**Background**

We supply floor-care machines to a large appliance brand, which reopens our price every year. It already sells a floor station that charges, empties and refills a robot and washes its pads. It now needs the matching robot vacuum and mop for homes with hard floors, carpets and pets.

We mould, stamp, machine, weld, paint and assemble. Regional suppliers offer castings, forgings, textiles, rubber, springs, motors, optics and electronics.

**Goals**

- 200,000 robots a year, at 140 US dollars ex works without the station.
- Rated 14.4 V and 70 W, with 6 kPa of suction; 45 minutes on carpet per charge.
- Drive at 0.25 m/s, cross 8 mm sills, and climb a 10 % slope with full tanks.
- Hold 0.2 L of dust and 80 ml of water.
- Mop a lane 220 mm wide; keep wet pads off 8 mm carpet pile.
- Sweep 40 mm beyond its outline into room corners.
- Find its way in the dark, avoid small objects and stop at stairs.
- Dust, hair and pads are cleared without tools.

**Constraints**

- Height 110 mm; turning circle 410 mm, soft parts aside; mass 5.5 kg.
- A 12 mm test finger must not reach the fan, even during emptying.
- Plastics directly enclosing the battery or main electronics: UL 94 V-0.
- The station is fixed. Heights are from the surface under the wheels, lengths forward from the robot's rearmost point:
  - 21 V contacts 67 mm either side of centre, 45 mm high; beside them an infrared beacon.
  - A 3.8 mm water nozzle on the centre line, 45 mm high.
  - A dust duct under the robot, 80 x 40 mm, centred at 130 mm, its rear corners cut back round the wash tray.
  - A wash tray for two round pads up to 127 mm across, 63 mm either side of centre, at 73 mm.
  - Two guide ribs, 3 mm wide and 15 mm high, 129 mm either side of centre, reaching 123 mm.

---

Positions along the robot (y) run rearward from the middle of the round body.

## What the floor and the station demand

The hard cases are a sill, a slope with full tanks, and a carpet with the pads wet.

- **Sill.** Half the weight, 23.5 N, on a 71 mm tyre at an 8 mm edge has a lever of 22.4 mm: 0.53 N m per wheel.
- **Slope.** 10 % of 49 N, with water and dust aboard, is 4.9 N of pull.
- **Pads.** Each is pressed down with 3.6 N. With friction of 0.8 at a mean radius of 44 mm, it needs 0.13 N m.

## Shape and balance

**1. A round body, 359 mm wide.** A D-shaped body of this width would reach corners better, but its front corners lie about 252 mm from the axle's middle, a turning circle of 504 mm. The round one turns in 372 mm. A side brush reaches the corners.

**2. Heavy things forward.** The station puts the pads, dust outlet and water port at the rear. The battery therefore goes ahead of the roller, with the caster in front of it. The bin sits behind the roller, with the blower and a curved tank behind that.

**3. A counterweight over the caster.** Water and wet pads pull back with about 21 kg mm about the axle. A steel bar of 76 x 45 x 30 mm gives 0.775 kg x 121 mm = 94 kg mm forward. I estimate the loaded centre of mass 11 mm ahead of the axle and 47 mm high; without the bar it would lie about 9 mm behind it. Moving the axle back 22 mm would also work, but the wheel housings would then end at y = 64 and take the place of the pump and of two of the four screws that hold the grooves for the station's ribs. The mass limit leaves room for the bar.

**4. A sunken lidar.** Lidar maps in the dark; a depth camera in front sees small objects. Standing over the main board and its plugs, the lidar would use up the height limit. The board is cut into two wings that flank it, so its cap ends at 100 mm.

## Five gearboxes from one set of gears

**5. Spur gears, shared.** Wheels, mops and roller use the same motor pinion and first gear; wheels and mops also share the second gear. That makes seven gear moulds where separate trains would need twelve, which serves the price. Acetal always runs against nylon.

| Axis | Needed | Given |
|---|---|---|
| Wheel, 52.5:1 | 0.53 N m on a sill | 0.35 rated, 1.1 peak |
| Mop, 45:1 | 0.13 N m | 0.25 rated |
| Mop lift | 5.7 N | 15 N rated |
| Roller, 8:1 | to be tested | 0.07 N m, 1,200 rpm |
| Side brush | to be tested | 0.04 N m, 180 rpm |

On a sill the wheel's last mesh carries 0.53 / 0.0168 = 31.5 N. On teeth 5 mm wide, module 0.8, form factor 0.3, that is 26 MPa; at the peak of 1.1 N m it is 55 MPa. Acetal yields at about 65 MPa but moist nylon at about 45, so the wheels' current limit must be set to hold them to 1.1 x 45 / 55 = 0.9 N m, still enough for the sill. The teeth's life is to be tested.

**6. Brushed motors where they fit.** Wheels and roller get brushed motors for their price. The mops can't: a 32.6 mm long motor on a gearbox whose top is 46 mm above the floor would end 0.9 mm under the top frame and could not rise. A flat brushless motor, 20 mm long, leaves 10.3 mm under the frame's nearest rib.

**7. Wheels on sprung arms.** Each arm swings 28 degrees and drops its wheel 27 mm. Its spring pulls 12.4 N at 47 mm from the pivot, or 11 N at the tyre, so weight normally holds the arm on its stop. The tyre's middle is 3.5 mm from that of the nearer bronze bush, so the 6 mm axle hardly bends. A 2 mm steel plate takes the stops.

## Getting over sills while sucking

**8. A floating roller deck.** A fixed roller guard with skids 3.5 mm off the floor would strike the sill. The deck hinges at its rear edge and rises 7 degrees, lifting its front by 7 mm; the ramped guard pushes it up. A rubber bellows joins its 56 x 12 mm duct to the bin.

**9. A guarded fan.** Three bars across the 28 mm inlet leave slots of 5.5 mm while the bin is out. They cost some suction.

## Pads that float and lift

**10. The whole mop drive slides.** Each drive runs on two steel posts and rests on a lifter with a self-locking M4 screw. The lifter raises it 10 mm, or runs 3 mm below contact so that the pad floats. A 1.8 N spring and the drive's own 1.8 N set the pressure. A pad fixed in height would be pressed by the floor's unevenness.

**11. Discs that pull off.** A 7 mm hexagon carries the torque and a magnet holds the disc. The side brush is held the same way on a 4.5 mm square; with a screw there, hair wound under it couldn't be cleared without a tool.

## Meeting the station

**12. Rear and underside.** Nickelled brass plates, a refill valve and beacon receivers sit in or behind a smoked grille. Grooves that open wide at the rear and narrow to 4.5 mm take the ribs. A sprung flap covers the dust outlet and opens 40 degrees into the station's duct.

## Power and leads

**13.** A 14.4 V, 4.4 Ah pack holds 63 Wh. With the pads up, the rated loads add up to 66 W, before the drive motors' own losses. With mops and pump they reach 79 W, or about 92 W with those losses, so within 70 W the blower gets only about 17 W while mopping.

**14.** Most leads to the rear run in ducts over the wheel housings, with slack to the moving units. The keys' plug has its own pitch, so it can't enter the 5 V sockets of lidar or camera. Silicone tubes carry water from the pump to both pads.

## Making

- **Shells, chassis, bin, tank:** moulded PC-ABS, ABS or PC, with walls mostly 2 to 3 mm and draft on deep walls. Side windows need slides. Chassis, top frame, battery cover, camera housing and the bumper with its strip and windows are V-0 grade.
- **Gear cases, wheel housings, wheel hubs:** moulded PA6-GF30, stiff around shafts; the wheel housings in a V-0 grade. A lip locates the gearbox halves.
- **Gears:** precision moulded; wide wheels are cored to a web.
- **Tyres:** TPU moulded over the hubs.
- **Pins:** cold headed and knurled. The wheel axles are turned, milled and ground.
- **Counterweight:** sawn from bright flat bar, which leaves only the holes to machine.
- **Seals:** compression-moulded EPDM or die-cut foam. The guard's lip is extruded NBR.
- **Pads:** terry sewn over felt.
- **Bought:** motors, blower, pump, battery, sensors, bearings, filter, fasteners.

## Assembly and service

1. Build wheel modules, mop drives, roller deck and caster.
2. Fit caster, cliff sensors, counterweight, dust flap, deck and wheels to the chassis.
3. Add side brush motor, lifts, mop drives, pump, camera and blower, then board and lidar.
4. Fit valve, rear wall, tank and bumper; plug in every lead.
5. Set the mop springs, close the top, then the bottom cover.
6. Add battery, brush, discs, bin and lid.

The bin lifts out under a magnetic lid. A slide lock frees the guard; the roller then slides 6.6 mm and drops out. The side brush pulls off its shaft. Only the battery needs a screwdriver.

## Check against the brief

The model that follows doesn't yet have the higher brush hub with its dish, a caster axle that comes out by hand, or V-0 grades for the roller's deck and gearbox. All three hold up its release.

- **Turning circle 372 mm, height 100 mm, mass 4.8 kg:** met, against 410 mm, 110 mm and 5.5 kg.
- **Speed:** 80 rpm gives 0.30 m/s against 0.25; met.
- **70 W:** met by a limit in the controller. The ratings add up to 66 W on carpet, but those of the wheel and roller motors, 19 W, are shaft power; at about 70 % efficiency these draw 27 W, which makes 74 W. The controller therefore holds the whole robot's draw to 70 W by slowing the blower, with every motor at its rating to about 35 W on carpet and 17 W when mopping, which makes 69 W in both cases; the suction that this leaves is to be tested.
- **6 kPa:** the blower's rating at 40 W. At 35 W it makes only about 6 x (35 / 40)^(2/3) = 5.5 kPa, but it is slowed that far only with the wheels at their rated pull of 2 x 0.35 / 0.0355 = 20 N, four times the slope's. Whether carpet leaves it 40 W is to be tested in the robot; if not, a blower that makes 6 kPa on 35 W must take its place. When mopping, 17 W makes only about 6 x (17 / 40)^(2/3) = 3.4 kPa, a miss if the 6 kPa must hold then too; the buyer has still to be asked, and would then have to allow about 92 W.
- **45 minutes:** 63 / 70 h is 54 minutes before the pack's own losses; to be tested.
- **Sill:** missed where the side brush meets the edge first. The wheels need more than their rated torque for a moment, but less than the peak. Square on, they also need friction of 22.4 / 27.5 = 0.8 or a lug that catches the edge; this is to be tested, and a softer tyre fitted if they slip. The caster's roller has a radius of only 7 mm, so its sloped body must first slide up the edge, which is to be tested. The side brush's rigid hub hangs 3.3 mm off the floor and may strike the edge. It must sit at least 8 - 3.3 = 4.7 mm higher, on steeper arms that keep the bristles on the floor. The bottom cover's dish, 0.7 mm above the hub and with its rim at 7.5 mm, must rise as much, and the chassis's ribs over it must be cut back. Room for this has to be worked out: the hub's top would stand at 12.8 + 4.7 = 17.5 mm and the dish at 18.2 mm, where the bumper strip, whose underside is at 17 mm, moves back over them.
- **Slope:** estimated tipping angle 13 degrees against 6; to be tested.
- **Dust:** 127.5 x 37 x 49.6 mm less 14 ml for the lid's grip is 0.22 L against 0.2; met.
- **Water:** 252 x 23.5 x 17.3 mm is 0.10 L against 0.08; met.
- **Mopped lane:** 252 mm against 220, met; the pile must close a 0.2 mm gap in the middle, to be tested.
- **Pad lift:** not shown. 10 mm over 8 mm of pile leaves 2 mm for the tyres to sink, which is to be tested; if they sink deeper, the lifters need more travel and the top frame's ribs, then 0.3 mm above the mop motors, must be cut back; for more than another 1.2 mm, the bottom cover's recesses over the discs must rise too.
- **Corners:** about 50 mm diagonally against 40, met; straight sideways the bristles end 1 mm inside the body's width.
- **Dark, small objects, stairs:** lidar, depth camera and four cliff sensors; to be tested.
- **Test finger:** 12 mm against slots of 5.5 mm, with the bin out too; met.
- **V-0:** met round the battery, and above and in front of the main board; missed at its rear ends. The chassis's inner wall has gaps towards the bumper, and the wheel and camera housings stand beside the board; in plain grades they would leave its sides without V-0. The bumper with its strip and windows and these housings are therefore moulded in V-0 grades, whose price and toughness have to be checked. Beside the bridge over the roller, though, the board's rear ends lie open to the deck below, and the roller's gearbox stands next to them. Both are still in plain grades and must be moulded in V-0 ones too.
- **Clearing without tools:** met for bin, roller, pads and side brush; missed for hair wound round the caster's pressed-in axle, which must pull out by hand. A grip for it has to be worked out: the axle's end lies flush with the caster's body, and the roller stands only 4 mm out of it, less than its radius. Whether brush and axle stay put on carpet is to be tested.
- **Station:** plates 67 mm out and 45 mm high, valve 45 mm high, pads 63 mm out at 73 mm, dust flap from 111 to 148 mm over a duct from 110 to 150, grooves reaching 125 mm for ribs of 123: positions met; docking to be tested.
- **Price:** not costed; it has to be worked out for 200,000 robots a year, against 140 dollars each, before release. Shared gears, brushed motors and the sawn counterweight serve it.

Weak spots: 0.78 kg is dead weight. With the pads lifted, the mop springs push the top frame up with about 8 N and may bow its rear edge, so that seam needs watching on first mouldings; if it opens, the edge must be made stiffer.

design.py (build123d, millimetres) builds the pieces and their assembly, and ends with product, the parts list, where each made piece names the folder of its shop programs. Its other words: bodies: what moves as one, the first standing still; joins: how the copies of a body hold; joints: a tree, each at 0 in the pose drawn; stops: copies that meet at the end of a range; couples: gears, screws, belts and cables; followers: pushed along until they touch; rolls: how it runs on the floor; springs: their two ends; cables: drawn only; order: each copy with the way it comes from, and how far; show: about six seconds of the product at work; along: threaded on before the wire is fixed; bends: pressed aside as the other moves; limbs: a latch, tab or flap that bends as part of its piece; yearly: how many are made in a year; spec: the ratings, loads, sizes and flows of such a product; drives: what moves each axis. Part 1 of 5:

FILE: design.py
"""Robot vacuum and mop. It drives toward -y; +x is its left. Millimetres and degrees."""

import math
from contextlib import contextmanager
from functools import cache

from build123d import *


# ---- Mouldings and screws
WALL, THIN, RIB = 2.5, 2.0, 1.5
DRAFT, DEEP_DRAFT = 1.0, 0.55
SEAM = 0.3
BIG = dict(d=2.9, pilot=2.3, clear=3.2, boss=6.5, head=5.5, high=2.4)
SMALL = dict(d=2.2, pilot=1.7, clear=2.5, boss=5.0, head=4.2, high=1.8)
TINY = dict(d=1.9, pilot=1.45, clear=2, boss=4.2, head=3.6, high=1.6)
SIDES = (1, -1)  # left, right


def both(*spots):
    """Each spot on the left, then each on the right."""
    return [(s * x, *rest) for s in SIDES for x, *rest in spots]


def polar(r, angle, centre=(0, 0)):
    return centre[0] + r * math.cos(math.radians(angle)), centre[1] + r * math.sin(math.radians(angle))


def swung(point, pivot, angle):
    dx, dy = point[0] - pivot[0], point[1] - pivot[1]
    return polar(math.hypot(dx, dy), math.degrees(math.atan2(dy, dx)) + angle, pivot)


# ---- Body
BODY_R, REAR_Y = 179.5, 3.5
SKIRT_Z = (21, 81.7)
OUTSIDE, INSIDE, FLANGE, PROUD = (BODY_R, -1), (176.5, 1), (175, 1), (181, -1)  # cones: radius at the lower edge, lean
BUMPER_END, REAR_START, REAR_WALL_Z = -7, -1, 22
BELLY_Z, BELLY_WALL, BELLY_R, RIM_R = 10, 3, 171, 177.7
BELLY_ACROSS = [(82, BELLY_Z), (103, 12.5), (195, 14.5)]
BELLY_ALONG = [(-195, 15.5), (-103, BELLY_Z), (40, BELLY_Z), (80, 16.5), (205, 16.5)]
FLOOR, FLOOR_TOP, FLOOR_R = 23.5, 26.5, 170  # chassis floor
DECK, DECK_TOP, TOP = 79.5, 82.5, 85  # top frame and panels
RING_R, RING_Z, DECK_R, PANEL_R, LID_SEAM = 177.5, (82, 84.5), 173, 171.9, -45
COVER_SCREWS = both((61, -131.5, 15), (49, 36.5, 15), (157, 19, 17.5), (62, 160, 21.5))  # x, y, seat
GUIDE_OUTLINE, GUIDE_CORNER = [(185, 45), (185, 102), (144, 102), (126, 113), (103, 113), (103, 65), (111, 45)], 10
GUIDE_GROOVE = [(127, 57.5), (131.5, 57.5), (131.5, 82), (134, 91), (139, 98), (160, 114), (118, 140), (118, 88), (125, 83), (127, 78)]
GUIDE_SCREWS = [(127, 51.5), (162, 51.5)]
RIM_SLOT, RIM_STEP, DISH_SLIT = (175, 66, 74.5), (169.5, 14.3), ((-95, -107.5), (-88.5, -106))  # rims: radius and angles
WALL_LUGS = both(polar(167, 30, (0, REAR_Y)), polar(167, 8, (0, REAR_Y)))
WALL_PROPS = (176.7, range(15, 180, 25))  # ribs of the top frame behind the rear wall's upper edge: reach, angles
FRAME_POSTS, REAR_POSTS = both((72, -141), (124, -97)), both((158.5, 2), (131, 96))
INNER_WALL, INNER_SPANS = (166.6, 169.8), [(-79, -57.5), (-43.5, -36), (-12, 13.5), (19.5, 37.5)]
WAY_X, WAY_Y, WAY_Z = (107.5, 133), (-66, 32), 78  # cable ducts over the wheel housings
RIB_Z = 17.5
RIBS_ALONG = [(38, -136, -99), (50, -136, -99), (72, -112, -99), (84, -110, -48), (96, -112, -48), (106, -110, -79), (62, 24, 40), (74, 24, 40),
              (86, 24, 40), (98, 24, 40)]  # x, y0, y1
RIBS_ACROSS = [(-122.5, 23.4, 68), (-113, 38, 55), (-102.5, 0, 114),
               (-88, 70, 128), (-76, 70, 102), (-64, 70, 102), (-52, 70, 102), (30, 44, 102)]  # y, x0, x1
PANEL_BOSSES, CUP_Z = both((40, -150), (88, -62)), 76.5
LID_MAGNETS, MAGNET = both((70, -32), (45, 128)), (6, 3)

# ---- Bumper and windows
BUMPER_TRAVEL, STRIP_R, STRIP_Z = 4, (171.5, 177.5), 17
STRIP_SCREWS = both((48, -168), (141.5, -102), (173.5, -18.5))
BUMPER_PEGS, BUMPER_STOPS = both((163, -24)), (-65, -42, -29)  # the stops are ribs at these angles
BUMPER_SPRING = dict(x=62, y=(-162, -143), z=33, d=6, wire=0.45, coils=9, free=24)
BUMPER_SWITCH, FINGER_Y = (99, -127.5), -137.1
TONGUE, TONGUE_RUNNER, TAB_RUNNER = (17, 29, -172, -162), (22, 24, -165, -157), (158.5, 160.3, -32, -17)  # carry the bumper up and down
SWITCH, SWITCH_PITCH = (12.8, 6.5, 5.8), 6.5  # Omron D2F outline
LEVER_HINGE, LEVER_REACH, LEVER_SWING = (5.35, -2.2), 10, 21  # it trips at a reach of 6.8
SLOT_WINDOW = dict(angles=(40.5, -40.5), half=25, z=(59, 70.5))
WALL_WINDOW = dict(angles=(-73,), half=15.5, z=(35, 72))
BEZEL_HALF, CAMERA_HALF, CAMERA_Z = 36.5, 29, (26, 71)
GRILLE = dict(half=79.5, z=(37, 72))
GRILLE_SLOTS, PORT_Z, PORT_D, PORT_PLAY = [39.8 + 2.6 * k for k in range(5)], 45, 9, 0.6
BEACON = dict(angles=(22, -22), half=7, z=(58, 68), back=174.6)  # receivers behind the grille's smoked panel
PLATE = dict(angle=22, wide=20, high=11.5, t=0.5, leg=8, deep=3.2, z=45)

# ---- Sensors, boards, battery
CLIFFS = both((48, -150), (151.5, -57))
CLIFF_SLOT, CLIFF_BODY, CLIFF_Z = (28, 8.5), (29.6, 10), (17, FLOOR)
CLIFF_PEG, CLIFF_PEG_X = 3, 8.5  # each sensor is pressed onto two pegs under the chassis, and the bottom cover shuts it in
CLIFF_LEADS, PLUG_HOLE = [(*CLIFFS[0], 0), (154.5, -56, 90)], (9, 5.5)  # x, y, turn of the holes that pass a 3-pole JST PH plug
CARPET, CARPET_Z = (82, -126), 19
WALL_SENSOR, WALL_SENSOR_HIGH = polar(165, -165), 42
CAMERA_FRONT, CAMERA_SEAT, CAMERA_FEET = -171, 55, both((23, -153))
LIDAR_Y, LIDAR_SEAT = -47, 64
LIDAR_SCREWS = [(24, -58), (-24, -58), (0, -21)]
TURRET, CAP, CAP_Z = (85, 57), (75, 46), (97, 100)
TURRET_BOSSES = [(0, LIDAR_Y - 32), (0, LIDAR_Y + 32)]
PILLARS = both((15, LIDAR_Y - 20), (15, LIDAR_Y + 20))
BATTERY, BATTERY_Y, BATTERY_Z = (134, 38, 37.7), -76, 12.3
HATCH, HATCH_SCREWS = (154, 54), both((61, -109))
HATCH_REAR, HATCH_TAB, HATCH_TILT = BATTERY_Y + HATCH[1] / 2, (60, 68), 20  # the cover is hooked in at a tilt
STIRRUP_Y, STIRRUP_Z = (HATCH_REAR + 0.4, HATCH_REAR + 2.7), (13.1, 15)  # the bars of the chassis that carry its tabs
ROOF, ROOF_TOP, BRIDGE_X = 52, 54.5, (-44, 56)  # battery well and the bridge over the roller
BOARD_HALF = [(60, -145), (76, -128), (76, -26), (30, -26), (30, -69), (28, -71)]  # two wings flank the lidar
BOARD_OUTLINE = BOARD_HALF + [(-x, y) for x, y in BOARD_HALF[::-1]]
BOARD_Z, BOARD_T = 62, 1.6
BOARD_BOSSES, BOARD_POSTS = both((36, -47), (63, -59), (64, -94)), both((45, -128))
SOCKETS = {  # a keyed JST socket on the main board for each unit: series, x, y, turn
    "dock": ("XH", 32.5, -76, 0), "speaker": ("PH", 23.5, -75.5, 0), "lidar": ("PH", 13.5, -75.5, 0), "blower": ("VH", 46, -39, 180),
    "roller": ("XH", -47, -52, 0), "brush": ("PH", -60, -104, 90), "level": ("PH", 62, -104, -90), "pump": ("PH", 62, -114, -90),
    "camera": ("PH", -20, -141, 0), "keys": ("ZH", 20, -141, 0), "carpet": ("PH", 35, -141, 0), "wall": ("PH", -35, -141, 0),
    **{f"{side} {what}": ("PH", s * x, y, s * turn) for side, s in (("left", 1), ("right", -1)) for what, x, y, turn in (
        ("drop", 71.5, -42, -90), ("wheel", 71.5, -54, -90), ("lift", 71.5, -66, -90), ("mop", 71.5, -77, -90), ("barrier", 71.5, -89, -90),
        ("beacon", 71.5, -99, -90), ("side cliff", 71.5, -109, -90), ("bumper", 71.5, -118, -90), ("obstacle", 54, -141, 0),
        ("front cliff", 44.5, -141, 0))},
}
MAIN_SWITCH, MAIN_SWITCH_BODY = (-46, -34), (20, 9, 11.4)  # on the board, in a well under the lid
KNOB, KNOB_HIGH, KNOB_SUNK, KNOB_TRAVEL = 4, 11, 4, 4
MODULE, MODULE_Y = (40, 28, 3), -103
KEY_BOARD, KEY_Y, KEY_X = (56, 22), -132, 15
SPEAKER, SPEAKER_SIZE = (24, 48), (28, 7)  # on the left wheel housing, sounding out through the wheel well behind the tyre
BATTERY_SOCKET, BLADES, BLADES_Z = (46, -63), (14, 4), 57  # soldered under the board: the pack plugs in as it enters its well
SOCKET_PITCH, SOCKET_DRILL = 5, 1.8
SOCKET_PINS = [(BATTERY_SOCKET[0] + k * SOCKET_PITCH, BATTERY_SOCKET[1]) for k in (-1, 0, 1)]
BALLAST, BALLAST_Y, BALLAST_PLAY, BALLAST_HOLE = (76, 45, 30), -124.5, 0.1, 12  # bright flat 45 x 30; the hole clears the caster's socket
BALLAST_SCREWS, BALLAST_TAP = both((32, -10), (32, 10)), (9, 12)  # from the bar's middle; M4: thread and drill depth
BALLAST_STOP_X, BALLAST_FENCE = 29, 6  # its pocket: the front and rear stops begin beside the camera's feet; height

# ---- Gearing. A stage is: module, teeth on this shaft, teeth on the next, from the output toward the motor.
FIRST_STAGE, SECOND_STAGE = (0.5, 48, 12), (0.6, 45, 12)
WHEEL_TRAIN, WHEEL_TRAIN_ANGLES = [(0.8, 42, 12), SECOND_STAGE, FIRST_STAGE], (184, 166, 138)
MOP_TRAIN, MOP_TRAIN_ANGLES = [(0.8, 36, 12), SECOND_STAGE, FIRST_STAGE], (0, 0, 0)
ROLLER_TRAIN, ROLLER_TRAIN_ANGLES = [(0.6, 24, 40), (0.6, 40, 12), FIRST_STAGE], (140, 80, 120)
PRESSURE_ANGLE, SHIFT, BACKLASH = 20, 0.3, 0.16
ROW_A, ROW_B, ROW_C, GEARBOX = (2.5, 5.5), (6, 10), (10.5, 15.5), 18  # from the motor's face
PIN_Z, PIN_PRESS = 1, 0.02  # each gear pin's knurled end is pressed into the case down to a floor this thick; the other half slips over it
PIN_BOSS, PIN_RECESS = 4.5, 2.5  # the bosses round them reach this far into the gears
SPIGOT = (0.95, 1.2)  # the lip that locates the halves of each gearbox: thick, high
PIN_D, SHAFT_D, MOTOR_D, MOTOR_PILOT, MOTOR_PITCH = 2, 2.3, 27.7, 8, 16
BUSH, BUSH_PLAY = (6, 9, 5), 0.05
BOND = 0.1  # ball bearings are bonded into their moulded seats, against a shoulder
KNURLED = dict(arm=(3, 28, (2.3, 7.3)), hinge=(PIN_D, 30, (25, 29.5)), caster=(2.5, 32, (0.5, 4.4)), stub=(4, 16, (5, 11)),
               gear=(PIN_D, GEARBOX - 2 * PIN_Z, (0.4, 3)), roller=(PIN_D, 12, (0.4, 3)))  # pins: diameter, length, knurled span

# ---- Wheels
WHEEL_X, TYRE_D, TYRE_W, HUB_D, LUGS = 118, 71, 17, 62, 18
AXLE, PIVOT, DROP = (-3, TYRE_D / 2), (-56, 20), 28
ARM_X, ARM_SEAM, ARM_PIN_D = 128, 9.5, KNURLED["arm"][0]
ARM_PIN_X, SADDLE_X = 113.2, (137.8, 143)  # the pin runs from a boss in the housing to a saddle in the chassis
AXLE_D, AXLE_FLAT, AXLE_Z, AXLE_SEAT, AXLE_CHAMFER = 6, 2.2, (-15, 15.5), -9.2, 0.4
AXLE_KNURL = 0.2  # pressed this deep where the gear sits
AXLE_HOLE = (6, 8.6)  # M2.5: thread and drill depth
ARM_LUGS = [(17, -15.5), (-30, -19.5), (-43, -16), (-18, 25.7), (-66.5, 8)]
ARM_BARRELS, ARM_RIB, ARM_CLEAT = ARM_LUGS[1:3], (-15, -19.2), (-37, -18.3)  # on its underside: sunk screws, a rib, a cleat
ARM_HOOK, ARM_STOP, STOP_D = (-36, 31.5), (-27, 12.5), 6  # from the axle
WHEEL_OPENING = [(107, -43), (118, -43), (120, -46), (120, -61), (141, -61), (147, -46), (147, 19), (142, 24), (127.5, 24), (127.5, 38), (107, 38)]
HOUSING_X, HOUSING_Y, HOUSING_TOP, HOUSING_PLATE = (104, 149), (-76, 42), 76, 2
HOUSING_LUGS = [(-78.5, 38), (-77.5, 66), (44.5, 56)]
HOUSING_FEET = [(134, -80), (134, 46)]
ARM_SPRING = dict(x=142.5, anchor=(31, 67), post=4, d=7, wire=0.8, coils=35, free=49)
DROP_ANGLE, DROP_PRESSED = 83, 17.9  # the drop switch stands over the motor, which swings its lever so far while the wheel is up
DROP_SWITCH = polar(3.5, DROP_ANGLE + 90, polar(48.2, DROP_ANGLE, PIVOT))

# ---- Caster and side brush
CASTER_Y, CASTER_D, TRAIL, CASTER_ROLLER, CASTER_AXLE_D = -134.5, 48.4, 12, (14, 24), KNURLED["caster"][0]
STEM_D, STEM_Z, COLLAR_Z, STEM_GROOVE, STEM_LEAD_IN = 4, (9, 37), (21.5, 23), 34.1, 0.5
BRUSH, BRUSH_R, BRUSH_HUB_D = (-112, -118), 67, 24
BRUSH_ARM = dict(angle=-86.3, offset=3.3, root=4.5, z=7.2, dip=5.75, stub=4.6, long=14)
DISH_R, DISH_Z = (13, 29.5, 35.5), (13.5, 7.5, 14.5)
BRUSH_MOTOR, BRUSH_EARS = (-94, -99), [(-112, -93), (-85, -116)]

# ---- Roller deck
ROLLER, ROLLER_D, CORE_D, CORE_HALF, WAIST = (-18, 20), 40, 35, 81, (20, 4.5)
ROLLER_TWIST, ROLLER_PHASE = 76, -95
DECK_PIVOT, DECK_FLANGE, DECK_HALF = (17, 17.5), (12.5, 14.5), 87.3
DECK_FLOAT, DECK_SINK, DECK_TABS = 7, 2, (71, 81, -47.2, -41)  # degrees up and down from a level floor; the tabs that stop it
GUARD_HALF, GUARD_Y, GUARD_Z, MOUTH = 102, (-43.5, 21.5), (5, 7.5), (84, -36, 0)
GUARD_RAMP, SOLE = (6.3, 5.3), 0.5  # run and rise of the leading edge, which lifts the deck over a 10 mm sill; the raised sole
GUARD_POCKET = (-90, -MOUTH[0], -16, -1, 1.2)  # in the sole, beside the mouth
GUARD_HOOKS, HOOK_Z = (-60, 60), 17
ROLLER_GATE, ROLLER_SLIDE = 20.3, 6.6  # with the guard off the roller slides off its drive, through the idler end's arch, and drops out
LOCK_Y, LOCK_TRAVEL, LOCK_PEGS = 13.3, 8, (-6.5, -1.5)
LOCK_PAD, LOCK_PAD_D, LOCK_PAD_Z = (10.5, LOCK_Y), 4, 9.4  # rubber, squeezed by a fifth: its drag keeps the lock set
DUCT_HALF, DUCT_Z, DUCT_END = 28, (32, 44), 17
ROLLER_BOX_X, ROLLER_BOX_SEAM, BLOCK_FLANGE = 88, 10.5, 1.7
ROLLER_BOX_LUGS, ROLLER_BOX_EARS = [(-13, -8.6), (-35, 26), (-4, 50)], [(18, -8.5), (-22, -8.5)]

# ---- Bin, dust flap, air and water
BIN_HALF, BIN_Y, BIN_Z, BIN_R = 66, (26.5, 82.2), (27.9, 79.5), 8.5
BRIDGE_END = BIN_Y[0] - 0.1  # the passage under the bridge opens into the bin's well, for the bellows
FILTER_Y, FILTER_HALF = (66, 69, 77), 61.5
LATCH_Y, LATCH_HALF, LUG_HALF, LATCH_Z, LATCH_TAB_T = 47, 8, 4, (64.5, 68), 1.5  # the lid's loops snap under a lug at each end of the bin
INLET_FLAP, INLET_FLAP_Z, INLET_ROOT, INLET_OPEN = (62, 19, 0.5), 40, 5.5, 70  # bonded from this far above its middle
OUTLET = [(32, 40.5), (32, 45), (20, 52.7), (8, 64)]  # the left half of the chute to the station
BIN_OUTLET, VALVE_OPEN = [(30.5, 43.5), (30.5, 44.7), (19, 51.7), (7, 62)], 60  # 690 mm2, more than the inlet
FLAP_HALF, FLAP_Y, FLAP_Z, FLAP_HINGE, FLAP_OPEN = 38.5, (35, 72), (18, 20), (35.5, 15.2), 40
HINGE_SCREWS, HINGE_Z, FLAP_TAIL = both((20, 29)), (13, 15.5), 29
FLAP_SPRING = dict(r=1.5, wire=0.5, turns=5, pitch=0.55, legs=(7, 7), free=-25)
BLOWER_Y, BLOWER_Z, SNOUT_X, PLENUM = 123, (29, 38, 56, 59), (10, 36), (54.5, 160.5)
FOAM = dict(wide=50.5, t=5, at=(30.5, 173.6), turn=10)  # the two exhaust foams are the plenum's rear wall
CRADLE = (-6.3, 6.3, 174.6, 176.9)  # between them, the chassis and the tank's floor hold the refill valve
HOOD_Y, HOOD_Z, HOOD_HALF, HOOD_POSTS = (84.2, 86.5), (61, 79), 34, both((42, 92))
EYE_D, EYE_BAR, EYE_PITCH = 28, 2, 7.5  # the hood's way into the blower: three bars keep fingers from the impeller while the bin is out
HOOD_GASKET, OUTLET_GASKET = 3, 2  # foam, squeezed by 30%
LID_GAP, LID_SQUEEZE = 1.75, 0.75  # the gaps that two foam frames fill, and how far they give
FILTER_GAP, FILTER_SQUEEZE, FILTER_SEAL_Y = 2.3, 0.9, (69.2, 74.2)
TANK_R, TANK_ANGLE, TANK_Z = (146, 173.5), 46, (58, DECK - 0.2)
TANK_POSTS = both(polar(166, 90 - TANK_ANGLE - 2.5, (0, REAR_Y)))
TANK_INLET, TANK_OUTLET = (0, 168), polar(160, 53, (0, REAR_Y))
LEVEL_SENSOR = dict(angles=(56, 63), z=(61, 77))
PUMP, PUMP_PORTS, PUMP_BODY, PUMP_HIGH = (136, 66), [(0, 6), (6, -2), (-6, -2)], 34, 39
NOZZLES, NIPPLE_D = both((86, 146)), 3.2  # for silicone tube 4 x 2.5
SPIGOT_D, O_RING, GLAND = 5, 1.5, (7.4, 2.1)  # the refill valve's seal in the tank floor
VENT, VENT_SIZE = (0, 160), (8, 0.3)

# ---- Mops
MOP, PAD_D, PAD_T, MOP_HUB_D, DISC_D = (63, 110), 125.8, 4, 30, 120
GUTTER_R, DRAIN_D = 46, 5  # the ring on the disc that catches the water, and the holes that lead it to the pad
PAD_PILE, PAD_SEAMS, PAD_QUILT = 2, (36, 52.5), 0.9  # thickness of the terry; radii of its stitching, which draws it so far into the felt
TAPE_T = 0.5  # each side of the hook and loop
MOP_LIFT, MOP_PRESS = 10, 3  # up from the floor; and the lifter's overtravel, in which the pad floats on the floor under its spring
MOP_RECESS, RECESS_Z, HEX = 65.5, 19.5, 7
MOP_BOX_TOP, MOP_BOX_TURN = 46, -35  # this and the rest of the mop drive
MOP_LUGS = [(-20.3, 0), (63.5, 14), (63.5, -14)]
MOP_POST, MOP_DOWEL, MOP_NUT = (40, -25.5), (30, 23.5), (56, -37)
POST_Z, SLEEVE_Z, LIFT_MOTOR_Z, LIFT_PITCH, INSERT_LONG = 25, (36, 65), 53.5, 0.7, 6
LIFTER_Z, LIFTER_D, LIFTER_KEY = (60, 62.5, DECK - MOP_LIFT), (14, 9.2), (3.5, -11, -8.2, 42)  # flange and neck; key: wide, from y to y, down to z
BARRIER_Y, BARRIER_Z, BARRIER_LEAD = -14.2, LIFTER_Z[0] - MOP_PRESS, 0.4  # the lifter's flag leaves the beam this far before either stop
MOP_SPRING = dict(d=14, wire=0.9, coils=12, free=37, post=12, post_high=3, z=(MOP_BOX_TOP + 5, DECK))  # 1.8 N, and as much again from the drive's weight
STAKE = 0.6  # the lip that is heat-staked over each of the sleeve's bushes
SOCKET_Z, LOWER_BEARING_Z, DISC_PIN = (19.5, 29.3), 24.5, KNURLED["stub"][:2]


# ---- Sketches
def disc(d, *spots):
    with BuildSketch() as s:
        with Locations(*[p[:2] for p in spots or [(0, 0)]]):
            Circle(d / 2)
    return s.sketch


def poly(points, r=0):
    area = sum(a[0] * b[1] - b[0] * a[1] for a, b in zip(points, [*points[1:], points[0]]))
    with BuildSketch() as s:
        Polygon(*(points if area > 0 else points[::-1]), align=None)
        if r:
            fillet(s.vertices(), r)
    return s.sketch


def rect(x0, x1, y0, y1, r=0):
    return poly([(x0, y0), (x1, y0), (x1, y1), (x0, y1)], r)


def oblong(wide, high, at=(0, 0), r=0, turn=0):
    return Pos(*at[:2]) * Rot(0, 0, turn) * rect(-wide / 2, wide / 2, -high / 2, high / 2, r)


def hexagon(flats):
    return poly([polar(flats / math.sqrt(3), 60 * k) for k in range(6)])


def hull(circles, grow=0):
    """The outline that a belt takes round circles (x, y, r)."""
    circles, runs = [(x, y, r + grow) for x, y, r in circles], []
    for a in circles:
        for b in circles:
            if (gap := math.dist(a[:2], b[:2])) > abs(a[2] - b[2]):
                normal = math.degrees(math.atan2(b[1] - a[1], b[0] - a[0]) - math.acos((a[2] - b[2]) / gap)) % 360
                nx, ny = polar(1, normal)
                if all(nx * (x - a[0]) + ny * (y - a[1]) + r <= a[2] + 1e-6 for x, y, r in circles):
                    runs.append((normal, a, b))
    runs.sort()
    with BuildSketch() as s:
        with BuildLine():
            for (normal, a, b), (following, _, _) in zip(runs, runs[1:] + runs[:1]):
                Line(polar(a[2], normal, a), polar(b[2], normal, b))
                CenterArc(b[:2], b[2], normal, (following - normal) % 360)
        make_face()
    return s.sketch


def slot(a, b, wide):
    return hull([(*a, wide / 2), (*b, wide / 2)])


def bar(a, b, wide):
    turn = math.degrees(math.atan2(b[1] - a[1], b[0] - a[0]))
    return oblong(math.dist(a, b), wide, ((a[0] + b[0]) / 2, (a[1] + b[1]) / 2), turn=turn)


def sector(r0, r1, a0, a1, centre=(0, 0), r=0):
    with BuildSketch() as s:
        with BuildLine():
            CenterArc(centre, r1, a0, a1 - a0)
            CenterArc(centre, r0, a0, a1 - a0)
            for a in (a0, a1):
                Line(polar(r0, a, centre), polar(r1, a, centre))
        make_face()
        if r:
            fillet(s.vertices(), r)
    return s.sketch


def arc_slot(start, pivot, sweep, wide):
    dx, dy = start[0] - pivot[0], start[1] - pivot[1]
    with BuildSketch() as s:
        with BuildLine(mode=Mode.PRIVATE) as path:
            CenterArc(pivot, math.hypot(dx, dy), math.degrees(math.atan2(dy, dx)), sweep)
        SlotArc(path.edge(), wide)
    return s.sketch


def grown(sketch, by):
    with BuildSketch() as s:
        add(sketch)
        if by:
            offset(amount=by, kind=Kind.INTERSECTION)
    return s.sketch


def merged(sketches):
    with BuildSketch() as s:
        add(list(sketches))
    return s.sketch


def paired(sketch):
    """A sketch on the left with its mirror image on the right."""
    with BuildSketch() as s:
        add(sketch)
        mirror(about=Plane.YZ)
    return s.sketch


def symmetric(half, r=0):
    """An outline from the points of its left half."""
    return poly(half + [(-x, y) for x, y in half[::-1]], r)


def around(sketch, count, start=0):
    return merged(Rot(0, 0, start + 360 * k / count) * sketch for k in range(count))


def gear_outline(module, teeth):
    """Involute teeth, the first on +x. Pinions are shifted out and wheels in."""
    shift, angle = SHIFT if teeth < 30 else -SHIFT, math.radians(PRESSURE_ANGLE)
    pitch = module * teeth / 2
    base, root, tip = pitch * math.cos(angle), pitch + module * (shift - 1.25), pitch + module * (shift + 1)
    involute = lambda a: math.tan(a) - a
    at_pitch = (math.pi / 2 + 2 * shift * math.tan(angle) - BACKLASH / 2) / teeth
    half = lambda r: math.degrees(at_pitch + involute(angle) - involute(math.acos(min(base / r, 1))))
    start = max(base, root)
    radii = [start, (start + tip) / 2, tip]
    with BuildSketch() as s:
        edges = []
        for k in range(teeth):
            middle, following = 360 * k / teeth, 360 * (k + 1) / teeth
            for way in SIDES:
                edges.append(Edge.make_three_point_arc(*[polar(r, middle + way * half(r)) for r in radii]))
                if base > root:
                    edges.append(Edge.make_line(polar(root, middle + way * half(base)), polar(base, middle + way * half(base))))
            edges.append(Edge.make_line(polar(tip, middle - half(tip)), polar(tip, middle + half(tip))))
            edges.append(Edge.make_line(polar(root, middle + half(start)), polar(root, following - half(start))))
        make_face(edges)
    return s.sketch


# ---- Features
def prism(sketch, z0, z1, taper=DRAFT, plane=Plane.XY):
    """The sketch drawn from z0 to z1 along the plane's normal, narrowing on its way."""
    base = Plane((0, 0, z0), z_dir=(0, 0, z1 - z0))
    solids = [Solid.extrude(Pos(0, 0, z0) * face, (0, 0, z1 - z0)) for face in sketch.faces()]
    if taper:
        solids = [s.draft([f for f in s.faces() if abs(f.normal_at().Z) < 0.5], base, taper) for s in solids]
    return [plane.location * s for s in solids]


waiting = []


@contextmanager
def together():
    """The features inside are applied at once: all that adds, then all that cuts."""
    waiting.append({Mode.ADD: [], Mode.SUBTRACT: []})
    yield
    for mode, solids in waiting.pop().items():
        if solids:
            add(solids, mode=mode)


def feature(solids, mode=Mode.ADD):
    if waiting:
        waiting[-1][mode] += solids
    else:
        add(solids, mode=mode)


def pad(*args, **more):
    feature(prism(*args, **more))


def pocket(*args, **more):
    feature(prism(*args, **more), Mode.SUBTRACT)


def trim(*args, **more):
    add(prism(*args, **more), mode=Mode.INTERSECT)


def bore(d, spots, z0, z1, plane=Plane.XY):
    pocket(disc(d, *spots), z0, z1, 0, plane)


def cored(d, spots, mouth, end):
    """Holes that a tapered core pin leaves, d across at half their depth."""
    pocket(disc(d + abs(end - mouth) * math.tan(math.radians(DEEP_DRAFT)), *spots), mouth, end, DEEP_DRAFT)


def seat(d, spots, mouth, end):
    """Holes that grip: a lead-in, then a land of 3 without draft."""
    land = end - math.copysign(2.9, end - mouth)
    feature([turned([(0, mouth), (d / 2 + 0.15, mouth), (d / 2, land), (d / 2, end), (0, end)], spot) for spot in spots], Mode.SUBTRACT)


def turned(profile, at=(0, 0)):
    """A solid of revolution about z from points (r, z)."""
    return Pos(*at[:2]) * Solid.revolve(Plane.XZ * poly(profile).face(), 360, Axis.Z)


def tall_post(spots, root, tip, screw=BIG):
    """Posts cored out from behind the wall that they stand on, with a pilot hole in the tip."""
    way = math.copysign(1, tip - root)
    pad(disc(9, *spots), root, tip, DEEP_DRAFT)
    pocket(disc(5.4, *spots), root - way * 3.2, tip - way * 11, DEEP_DRAFT)
    cored(screw["pilot"], spots, tip, tip - way * 9.5)


def screw_boss(spots, root, tip, screw=BIG, deep=8.5):
    pad(disc(screw["boss"], *spots), root, tip)
    cored(screw["pilot"], spots, tip, tip - math.copysign(deep, tip - root))


def handed(side):
    if side < 0:
        mirror(about=Plane.YZ, mode=Mode.REPLACE)


def shafts(train, angles, side=1):
    """Centre and turn of each shaft of a train, from the output to the motor, with the teeth in mesh."""
    found = [((0, 0), 0)]
    for (module, teeth, following), angle in zip(train, angles):
        (centre, turn), angle = found[-1], angle if side > 0 else 180 - angle
        found.append((polar(module * (teeth + following) / 2, angle, centre), angle + 180 + (180 - (turn - angle) * teeth) / following))
    return found


def ratio(train):
    return math.prod(teeth / following for _, teeth, following in train)


def mop_spot(spot):
    """A place on the left mop drive, in the body's plan."""
    return swung((MOP[0] + spot[0], MOP[1] + spot[1]), MOP, MOP_BOX_TURN)


def tangent(spot):
    return math.degrees(math.atan2(spot[1], spot[0])) + 90


# ---- Underside
@cache
def belly(inset):
    """The body's underside as a solid, moved inward by inset."""
    lift, high = lambda points: [(a, z + inset) for a, z in points], 40
    rim = turned([(0, 0), (RIM_R - 18 - 1.3 * inset, 0), (RIM_R + 16.3 - 1.3 * inset, high), (0, high)], (0, REAR_Y))
    mound = turned([(0, DISH_Z[1] + inset), *lift(zip(DISH_R[1:], DISH_Z[1:])), (DISH_R[2], 25), (0, 25)], BRUSH)
    skid = turned(lift([(161, 16.5), (RIM_R + 6, 22), (RIM_R + 6, 0), (161, 0)]), (0, REAR_Y))
    with BuildPart() as p:
        pad(poly([*lift([(-x, z) for x, z in BELLY_ACROSS[::-1]] + BELLY_ACROSS), (195, high), (-195, high)]), -205, 195, 0, Plane.XZ)
        trim(poly([*lift(BELLY_ALONG), (205, high), (-195, high)]), -200, 200, 0, Plane.YZ)
        add(prism(rect(-200, 200, REAR_START - 4, 210), 0, high + 1, 0)[0] - rim, mode=Mode.SUBTRACT)
        add(skid & prism(rect(-46 - inset, 46 + inset, 150, 200), 0, 30, 3)[0], mode=Mode.SUBTRACT)
        pocket(disc(2 * (MOP_RECESS + inset) + 1, *both(MOP)), BELLY_Z, RECESS_Z + inset, 3)
        pocket(paired(grown(poly(GUIDE_GROOVE), 0.8 * inset)), BELLY_Z, RECESS_Z + inset, 2)
        add(mound & turned(lift([(0, 6), (164.5, 6), (170.5, 15), (170.5, 30), (0, 30)])))
        add(turned([(0, 0), (DISH_R[1] - 1, 0), *lift([(DISH_R[1] - 1, DISH_Z[1] - 0.1), (DISH_R[0], DISH_Z[0]), (0, DISH_Z[0])])], BRUSH),
            mode=Mode.SUBTRACT)
        add(turned([(0, 0), (25.5, 0), *lift([(25.5, 9.9), (16, 14), (0, 14)])], (0, CASTER_Y + 5.5)), mode=Mode.SUBTRACT)
    return p.part


@cache
def belly_shell():
    rear = disc(2 * RIM_R, (0, REAR_Y)) & poly(both((170, REAR_START - 3))[::-1]
            + [(186, REAR_START + 5), (186, 190), (-186, 190), (-186, REAR_START + 5)])
    with BuildPart() as p:
        add(belly(0))
        add(belly(BELLY_WALL), mode=Mode.SUBTRACT)
        trim(disc(2 * BELLY_R) + rear, 0, REAR_WALL_Z, 0)
    return p.part


def hatch_outline(grow=0):
    x, y = HATCH[0] / 2 + grow, HATCH[1] / 2 + grow
    return merged([rect(-x, x, BATTERY_Y - y, BATTERY_Y + y, 2), *[slot(p, (p[0], p[1] + 10), 11 + 2 * grow) for p in HATCH_SCREWS]])


def guard_outline(grow=0):
    x, (front, rear) = GUARD_HALF + grow, GUARD_Y
    return symmetric([(x, front - 1.5 * grow), (x, 12 + grow), (x - 6, 12 + grow), (x - 6, rear + grow)], 1.5)


def guide_outline():
    with BuildSketch() as s:
        add(poly(GUIDE_OUTLINE))
        fillet(s.vertices().sort_by_distance((*GUIDE_OUTLINE[-1], 0))[0], GUIDE_CORNER)
    return s.sketch


def clear_of_pads(sketch, gap):
    return sketch - disc(2 * (MOP_RECESS + gap), *both(MOP))


def make_bottom_cover():
    cliffs = lambda size, grow=0: merged(oblong(size[0] + grow, size[1] + grow, c, 0.6, tangent(c)) for c in CLIFFS)
    with BuildPart() as p:
        add(belly_shell())
        pocket(paired(guide_outline()), 0, 30, 0)
        inner = [*prism(cliffs(CLIFF_BODY, 1), 10, CLIFF_Z[0] - 0.1), *prism(rect(14, 38, -111, -102), 10, 14)]
        inner += [s for x, y, head in COVER_SCREWS for s in prism(disc(10.4, (x, y)), 10, head + THIN)]
        inner += prism(paired(rect(97.5, 102.5, DECK_PIVOT[0] - 3, DECK_PIVOT[0] + 3)), 10, DECK_PIVOT[1] - 2.1)  # keep the deck's pivots in
        inner += prism(paired(rect(*TONGUE_RUNNER)), 10, SKIRT_Z[0] - 0.25) + prism(paired(rect(*TAB_RUNNER)), 10, STRIP_Z + 1.25)
        inner.append(turned([(0, 10), (14.5, 10), (10.2, CARPET_Z + 1), (0, CARPET_Z + 1)], CARPET))
        add([s & belly(1) for s in inner])
        pocket(cliffs(CLIFF_SLOT), BELLY_Z, CLIFF_Z[0] + 1)
        add(turned([(0, 10), (12.3, 10), (8.2, CARPET_Z - 0.5), (8.2, 25), (0, 25)], CARPET), mode=Mode.SUBTRACT)
        pocket(rect(16, 36, -109, -101, 1), BELLY_Z - 1, 12)
        pocket(paired(sector(RIM_SLOT[0], BODY_R, *RIM_SLOT[1:], (0, REAR_Y))), BELLY_Z, REAR_WALL_Z + 1)
        pocket(sector(RIM_STEP[0], BODY_R, -90 - RIM_STEP[1], -90 + RIM_STEP[1], r=1), BELLY_Z, 20)
        pocket(slot(*DISH_SLIT, 1.2), DISH_Z[1], DISH_Z[0] - 1, 0)
        pocket(merged([guard_outline(1), hatch_outline(SEAM), paired(poly(WHEEL_OPENING, 1.5)), disc(CASTER_D + 1.6, (0, CASTER_Y))]), BELLY_Z - 1,
               20, 0)
        pocket(clear_of_pads(rect(-FLAP_HALF - 1.5, FLAP_HALF + 1.5, 24.3, FLAP_Y[1] + 2), 1.9), BELLY_Z - 1, 25)
        add([s for x, y, head in COVER_SCREWS for s in prism(disc(6.6, (x, y)), BELLY_Z - 1, head)], mode=Mode.SUBTRACT)
        pocket(merged([disc(BIG["clear"], *COVER_SCREWS), disc(26, *both(MOP)), disc(9, BRUSH), disc(5.5, *NOZZLES), disc(2, *both((107, -62.5)))]),
               0, 30, 0)
    return p.part


def make_dock_guide(side):
    with BuildPart() as p:
        add(belly_shell())
        trim(grown(guide_outline(), -SEAM), 0, 30, 0)
        add([s & belly(1) for s in prism(disc(SMALL["boss"] + 0.3, *GUIDE_SCREWS), 12, FLOOR)])
        cored(SMALL["pilot"], GUIDE_SCREWS, FLOOR, 16.3)
        add([s - belly(0.3) for s in prism(disc(5.4, *GUIDE_SCREWS), 10, 20, 0)], mode=Mode.SUBTRACT)
        handed(side)
    return p.part


def make_left_dock_guide():
    return make_dock_guide(1)


def make_right_dock_guide():
    return make_dock_guide(-1)

def make_battery_cover():
    rear, rest = HATCH_REAR, STIRRUP_Z[1] + 0.05
    tab = poly([(rear - 2.2, BATTERY_Z), (rear, BATTERY_Z), (rear, rest), (rear + 2.1, rest), (rear + 2.1, rest + 1.1), (rear + 1.5, rest + 1.7),
                (rear - 0.9, rest + 1.7), (rear - 2.1, rest + 0.3)])
    with BuildPart() as p:
        pad(hatch_outline(), BATTERY_Z, BELLY_Z)
        pad(disc(10, *HATCH_SCREWS), BATTERY_Z, 15)
        add([s & prism(tab, -80, 80, 0, Plane.YZ)[0] for s in prism(paired(rect(*HATCH_TAB, rear - 4, rear + 4)), BATTERY_Z, 20)])  # tabs
        pocket(oblong(131, 48, (0, BATTERY_Y), 2), BELLY_Z, BELLY_Z + 0.3, 0)
        pocket(disc(6.6, *HATCH_SCREWS), BELLY_Z, 13)
        bore(BIG["clear"], HATCH_SCREWS, 0, 20)
    return p.part


# ---- Chassis
def battery_well(grow=0):
    return oblong(BATTERY[0] + 3 + 2 * grow, BATTERY[1] + 3 + 2 * grow, (0, BATTERY_Y), 2 + grow)


def battery_ribs():
    x, y = BATTERY[0] / 2 + 0.5, BATTERY[1] / 2 + 0.5
    return paired(merged([rect(x, x + 3, BATTERY_Y + s * 6 - 0.7, BATTERY_Y + s * 6 + 0.7) for s in SIDES]
                         + [rect(24, 25.4, BATTERY_Y + s * y, BATTERY_Y + s * (y + 3)) for s in SIDES]))


def bin_outline(grow=0):
    return rect(-BIN_HALF - grow, BIN_HALF + grow, BIN_Y[0] - grow, BIN_Y[1] + grow, BIN_R + grow)


def lift_tower(grow):
    return paired(oblong(12.8 + 2 * grow, 10.8 + 2 * grow, mop_spot(MOP_NUT), 0.5 + grow))


def lift_notch():
    x, y = mop_spot(MOP_NUT)
    return paired(rect(x + 5, x + 10, y - 2.5, y + 2.5))


def spring_windows():
    x, y = BUMPER_SPRING["x"], BUMPER_SPRING["y"][1]
    return paired(rect(x - 3.2, x + 3.2, y - 5.5, y))


def spring_gates():
    x = BUMPER_SPRING["x"]
    return paired(rect(x - 6, x + 6, -162, -149.5))


def stirrup_windows():
    return paired(rect(HATCH_TAB[0] - 0.6, HATCH_TAB[1] + 0.6, STIRRUP_Y[0] - 0.15, STIRRUP_Y[1] + 1))


def saddles():
    return prism(paired(rect(*SADDLE_X, PIVOT[0] - 3.8, PIVOT[0] + 3.8)), FLOOR, PIVOT[1] - 3.5)


def latch_notches():
    return paired(rect(BIN_HALF - 1, BIN_HALF + 4.2, LATCH_Y - LATCH_HALF - 1, LATCH_Y + LATCH_HALF + 1, 0.8))


def mop_trays(grow):
    return paired(Pos(*MOP) * Rot(0, 0, MOP_BOX_TURN) * hull(MOP_ROOMS, THIN + grow))


def switch_holes(side):
    """One of the two holes of each bumper switch."""
    return both((BUMPER_SWITCH[0] + side * SWITCH_PITCH / 2, BUMPER_SWITCH[1]))


def barrier_holes(side):
    """One of the two holes of each lift sensor."""
    x, y = mop_spot(MOP_NUT)
    return both((x + side * 4, y + BARRIER_Y - 5.5))


def ballast_screws():
    return [(x, BALLAST_Y + y) for x, y in BALLAST_SCREWS]


def ballast_pocket():
    """A wall at each end of the counterweight, tied into the battery well, and a stop before and behind it."""
    x, inner = BALLAST[0] / 2 + BALLAST_PLAY, BALLAST_STOP_X
    back, front = (BALLAST_Y + s * (BALLAST[1] / 2 + BALLAST_PLAY) for s in SIDES)
    walls = [rect(x, x + THIN, front, BATTERY_Y), rect(inner, x + THIN, front - THIN, front), rect(inner, inner + THIN, back, BATTERY_Y)]
    return paired(merged(walls) - battery_well(WALL / 2))


def flap_stop():
    """Where the flap's tail meets the chassis: y, z."""
    return swung((FLAP_TAIL, FLAP_Z[1]), FLAP_HINGE, -FLAP_OPEN)


def flap_spring_z():
    return FLAP_HINGE[1] + FLAP_SPRING["r"] + FLAP_SPRING["wire"] / 2


def make_chassis():
    rear = disc(352, (0, REAR_Y)) & rect(-190, 190, 1, 190)
    well_rear, bin_front = BATTERY_Y + BATTERY[1] / 2 + 4, BIN_Y[0] - 0.2
    posts, dowels, nuts = (both(mop_spot(spot)) for spot in (MOP_POST, MOP_DOWEL, MOP_NUT))
    spring_x, spring_y, spring_z = BUMPER_SPRING["x"], BUMPER_SPRING["y"][1], BUMPER_SPRING["z"]
    sunk, (half, plenum) = [*both(*HOUSING_FEET), *BRUSH_EARS, *CAMERA_FEET], PLENUM
    (nut_x, nut_y), tray = nuts[0], MOP_FLOOR - MOP_PRESS - SEAM
    wells = [rect(-96.5, 96.5, -46, 23), rect(-105, 105, -46, 12.8), paired(rect(103.6, 147.5, HOUSING_Y[0] + THIN, HOUSING_Y[1] - THIN))]
    wells.append(paired(rect(DECK_TABS[0] - 0.7, DECK_TABS[1] + 1, DECK_TABS[2] - 0.6, -45)))
    plug_holes = paired(merged(oblong(*PLUG_HOLE, (x, y), 1, turn) for x, y, turn in CLIFF_LEADS))
    fingers = paired(rect(BUMPER_SWITCH[0] - 6, BUMPER_SWITCH[0] - 2, -145, FINGER_Y + BUMPER_TRAVEL + 0.5))
    with BuildPart() as p:
        pad(disc(2 * FLOOR_R, (0, BUMPER_TRAVEL)) + rear - merged([*wells, fingers, spring_windows(), plug_holes, disc(9, BRUSH)]), FLOOR,
            FLOOR_TOP, 0)
        with together():  # trays that the mop drives sink into
            pad(mop_trays(0.5 + WALL), FLOOR, tray - WALL, 0)
            pocket(mop_trays(0.5), FLOOR_TOP, tray, 0)
            bore(26, both(MOP), tray, tray - WALL)
        with together():  # battery well and bin well
            pad(battery_well(WALL), FLOOR, ROOF_TOP, DEEP_DRAFT)
            pad(battery_well(WALL), FLOOR, BATTERY_Z)
            pad(bin_outline(3), FLOOR, DECK, DEEP_DRAFT)
            pocket(bin_outline(0.7), DECK, FLOOR_TOP, DEEP_DRAFT)
            pocket(rect(*BRIDGE_X, well_rear, BRIDGE_END), FLOOR, ROOF, DEEP_DRAFT)
            pocket(rect(-HOOD_HALF - 1, HOOD_HALF + 1, 80, 88), DECK, HOOD_Z[0] - 0.5)
            pocket(latch_notches(), DECK, LATCH_Z[0] - 1)
        with together():  # the bridge between them
            pad(rect(*BRIDGE_X, well_rear - 1.5, well_rear + 0.6), ROOF, FLOOR, DEEP_DRAFT)
            pad(rect(*BRIDGE_X, well_rear - 2, bin_front - 1.5), ROOF, ROOF_TOP, 0)
            pad(merged(rect(x, x + 1.8, well_rear - 2, bin_front - 1.5) for x in (BRIDGE_X[0] + 1, BRIDGE_X[1] - 2.8)), ROOF_TOP, 57.5)
            pocket(battery_well(0.1) - battery_ribs(), BATTERY_Z, ROOF, DEEP_DRAFT)
            pocket(oblong(20, 8, BATTERY_SOCKET, 2), ROOF, ROOF_TOP, 0)
        with together():  # ribs, and bosses for boards, sensors and covers
            pad(paired(merged(sector(*INNER_WALL, *span, (0, BUMPER_TRAVEL)) for span in INNER_SPANS)), FLOOR_TOP, DECK, DEEP_DRAFT)
            pocket(spring_gates(), FLOOR, spring_z + 7)
            pad(paired(rect(72, 101, 23.3, 25) + rect(74, 86, -50, -48.3)), FLOOR_TOP, 32)
            pad(disc(BIG["boss"] + 1, *WALL_LUGS), FLOOR_TOP, 35)
            cored(BIG["pilot"], WALL_LUGS, FLOOR, 33)
            tall_post(REAR_POSTS, FLOOR_TOP, CUP_Z - THIN)
            screw_boss(BOARD_BOSSES, ROOF_TOP, BOARD_Z)
            screw_boss(LIDAR_SCREWS, ROOF_TOP, LIDAR_SEAT)
            tall_post(BOARD_POSTS, FLOOR_TOP, BOARD_Z)
            tall_post(HOOD_POSTS, FLOOR_TOP, HOOD_Z[0])
            tall_post(TANK_POSTS, FLOOR_TOP, TANK_Z[0])
            for x, y, head in COVER_SCREWS:
                if head + THIN < FLOOR:
                    pad(disc(BIG["boss"], (x, y)), FLOOR, head + THIN)
                if head + 11.5 > FLOOR_TOP:
                    pad(disc(BIG["boss"], (x, y)), FLOOR_TOP, head + 11.8)
                cored(BIG["pilot"], [(x, y)], head + THIN, head + 10.3)
            screw_boss(HATCH_SCREWS, FLOOR, 15)
            screw_boss(HINGE_SCREWS, FLOOR, HINGE_Z[1], SMALL, 8)
            pad(disc(BIG["boss"], *sunk), FLOOR, 18)
            cored(BIG["pilot"], sunk, FLOOR_TOP, 18)
            pocket(disc(BIG["clear"], *FRAME_POSTS) + disc(SMALL["clear"], *both(*GUIDE_SCREWS)), FLOOR, FLOOR_TOP, 0)
        with together():  # stirrups for the battery cover's tabs, the counterweight's pocket, pegs for the cliff sensors
            left, right = HATCH_TAB[0] - SEAM, HATCH_TAB[1] + SEAM
            cheeks = rect(left - 1.9, left, well_rear - 1.5, STIRRUP_Y[1]) + rect(right, right + 1.9, well_rear - 3, STIRRUP_Y[1])
            pad(paired(cheeks), FLOOR, STIRRUP_Z[0], DEEP_DRAFT)
            pad(paired(rect(left - 1, right + 1, STIRRUP_Y[0], STIRRUP_Y[1] - 0.1)), *STIRRUP_Z, 0)
            pocket(stirrup_windows(), FLOOR_TOP, STIRRUP_Z[1], DEEP_DRAFT)
            pad(ballast_pocket(), FLOOR_TOP, FLOOR_TOP + BALLAST_FENCE)
            bore(4.5, ballast_screws(), FLOOR, FLOOR_TOP)
            pad(disc(CLIFF_PEG, *[polar(s * CLIFF_PEG_X, tangent(c), c) for c in CLIFFS for s in SIDES]), FLOOR, FLOOR - 3, 0)
        with together():  # ribs under the floor, and the wall that muffles the blower
            along = [rect(x - RIB / 2, x + RIB / 2, *span) for x, *span in RIBS_ALONG]
            pad(paired(merged(along + [rect(*span, y - RIB / 2, y + RIB / 2) for y, *span in RIBS_ACROSS])), FLOOR, RIB_Z, DEEP_DRAFT)
            pad(paired(sector(38, 40.2, -66, 0, (0, BLOWER_Y))), FLOOR_TOP, TANK_Z[0], DEEP_DRAFT)
        with together():  # caster socket, carpet sensor's seat, the deck's saddles, dust outlet
            pad(disc(CASTER_D + 6, (0, CASTER_Y)) - disc(CASTER_D + 2.4, (0, CASTER_Y)), FLOOR, 17.5)
            pad(disc(9, (0, CASTER_Y)), COLLAR_Z[1], STEM_GROOVE - 0.1)
            pad(disc(19, CARPET), FLOOR_TOP, 29)
            pocket(disc(15.8, CARPET) + disc(STEM_D + 0.2, (0, CASTER_Y)), 15, 40, 0)
            pocket(disc(STEM_D + 2 * STEM_LEAD_IN, (0, CASTER_Y)), COLLAR_Z[1], COLLAR_Z[1] + STEM_LEAD_IN, 45)
            pad(paired(rect(97, 103, 13, 22)), FLOOR, DECK_PIVOT[1] - 1)
            pocket(slot(DECK_PIVOT, (DECK_PIVOT[0], 10), 4.3), -110, 110, 0, Plane.YZ)
            pad(grown(symmetric(OUTLET), 3), FLOOR, FLAP_Z[1])
            pocket(symmetric(OUTLET), FLAP_Z[1], FLOOR_TOP)
            pad(rect(-2.5, 2.5, 27.5, 30.5), FLOOR, flap_spring_z())
            pad(paired(oblong(4, 3, (6, flap_stop()[0]))), FLOOR, flap_stop()[1], 0)
        with together():  # saddles under the arm pins' outer ends
            pad(paired(rect(SADDLE_X[0], 148, HOUSING_Y[0], PIVOT[0] + 3.8)), FLOOR, FLOOR_TOP, 0)
            feature(saddles())
            for s in SIDES:
                pocket(hull([(*PIVOT, ARM_PIN_D / 2 + 0.03), (PIVOT[0], 30, ARM_PIN_D / 2 + 0.3)]), s * 137, s * (SADDLE_X[1] - 1.6), 0, Plane.YZ)
        with together():  # mop guides and lift towers
            pad(disc(10.5, *posts) + disc(8.5, *dowels), FLOOR_TOP, SLEEVE_Z[0] - MOP_PRESS)
            pocket(disc(BUSH[0] - 0.06, *posts) + disc(3.96, *dowels), SLEEVE_Z[0], POST_Z, 0)
            pad(lift_tower(THIN), FLOOR, LIFT_MOTOR_Z + THIN, DEEP_DRAFT)
            pocket(lift_tower(0), FLOOR, LIFT_MOTOR_Z, DEEP_DRAFT)
            pocket(lift_notch(), FLOOR, 33)
            pocket(disc(4.6, *nuts) + disc(1.8, *[(x + s * 4.5, y) for x, y in nuts for s in SIDES]), LIFT_MOTOR_Z, LIFT_MOTOR_Z + THIN, 0)
        with together():  # two ribs key each lifter, stop it, and carry its light barrier
            gap = LIFTER_KEY[0] / 2
            pad(paired(merged(rect(nut_x + s * gap, nut_x + s * (gap + 2.4), 24, nut_y - 6.5) for s in SIDES)), FLOOR_TOP, BARRIER_Z, DEEP_DRAFT)
            pad(disc(TINY["boss"] + 0.2, *barrier_holes(1), *barrier_holes(-1)), FLOOR_TOP, BARRIER_Z, DEEP_DRAFT)
            pad(disc(TINY["d"], *barrier_holes(-1)), BARRIER_Z, BARRIER_Z + 3, 0)
            cored(TINY["pilot"], barrier_holes(1), BARRIER_Z, BARRIER_Z - 5)
        with together():  # seats for blower and pump, exhaust plenum, water outlets, the bumper's pegs and spring seats
            pad(disc(44, (0, BLOWER_Y)) - disc(40, (0, BLOWER_Y)), FLOOR_TOP, 32)
            pad(disc(23.6, PUMP), FLOOR_TOP, 36)
            bore(19.9, [PUMP], FLOOR_TOP, 36)
            pad((rect(-half - 2.3, half + 2.3, plenum - 2.3, 190) - rect(-half, half, plenum, 200)) & disc(348.6, (0, REAR_Y)), FLOOR_TOP, TANK_Z[0],
                DEEP_DRAFT)
            pocket(rect(SNOUT_X[0] - 0.6, SNOUT_X[1] + 0.6, plenum - 4, plenum + 1), TANK_Z[0], BLOWER_Z[1] - 0.3)
            pad(rect(*CRADLE), FLOOR_TOP, PORT_Z, DEEP_DRAFT)
            bore(PORT_D + 0.1, [(0, PORT_Z)], -CRADLE[2] + 1, -CRADLE[3] - 1, Plane.XZ)
            pad(rect(-1, 1, plenum - 1, TANK_INLET[1] - 3.9), FLOOR_TOP, PORT_Z + 4, DEEP_DRAFT)  # with the next rib, takes the station's push on the valve
            pad(rect(-1, 1, BLOWER_Y + 21, plenum - 1), FLOOR_TOP, BLOWER_Z[1] - 1, DEEP_DRAFT)
            pad(disc(NIPPLE_D + 0.2, *NOZZLES), FLOOR_TOP, 33)
            pad(disc(4.4, *NOZZLES), FLOOR, RECESS_Z)
            cored(1.5, NOZZLES, RECESS_Z, 33)
            pad(disc(4, *BUMPER_PEGS), FLOOR, STRIP_Z, 0)
            pad(paired(rect(*TAB_RUNNER)), FLOOR, SKIRT_Z[0] + 0.25, 0)
            pad(paired(rect(spring_x - 5, spring_x + 5, spring_y, spring_y + 2.4) + rect(spring_x - 0.8, spring_x + 0.8, spring_y, spring_y + 6)),
                FLOOR_TOP, spring_z + 5, DEEP_DRAFT)
            pad(disc(4.2, *both((spring_x, spring_z))), -spring_y - 1, -spring_y + 4, 3, Plane.XZ)
            pad(disc(TINY["d"], *switch_holes(-1), *[polar(s * 5, tangent(WALL_SENSOR), WALL_SENSOR) for s in SIDES]), FLOOR_TOP, FLOOR_TOP + 3, 0)
            pad(disc(TINY["boss"], *switch_holes(1)), FLOOR, FLOOR - 1)
            cored(TINY["pilot"], switch_holes(1), FLOOR_TOP, FLOOR - 1)
    return p.part


# ---- Skirt: bumper, rear wall and their windows. Each is built facing -y.
def cone_r(cone, z):
    return cone[0] + cone[1] * (z - SKIRT_Z[0]) * math.tan(math.radians(DEEP_DRAFT))


def band(outer, inner, z0=SKIRT_Z[0], z1=SKIRT_Z[1]):
    return Rot(0, 0, 90) * turned([(cone_r(inner, z0), z0), (cone_r(outer, z0), z0), (cone_r(outer, z1), z1), (cone_r(inner, z1), z1)])


def window(spec, grow=0, r=2, reach=190):
    """A prism out through the skirt."""
    return prism(rect(-spec["half"] - grow, spec["half"] + grow, spec["z"][0] - grow, spec["z"][1] + grow, r + grow), 140, reach, 0, Plane.XZ)[0]


def pane(spec, r=2):
    """Flush in its window, with a flange behind the wall."""
    add(band(OUTSIDE, FLANGE) & window(spec, -0.15, r))
    add(band(INSIDE, FLANGE) & window(spec, 2.5, r))
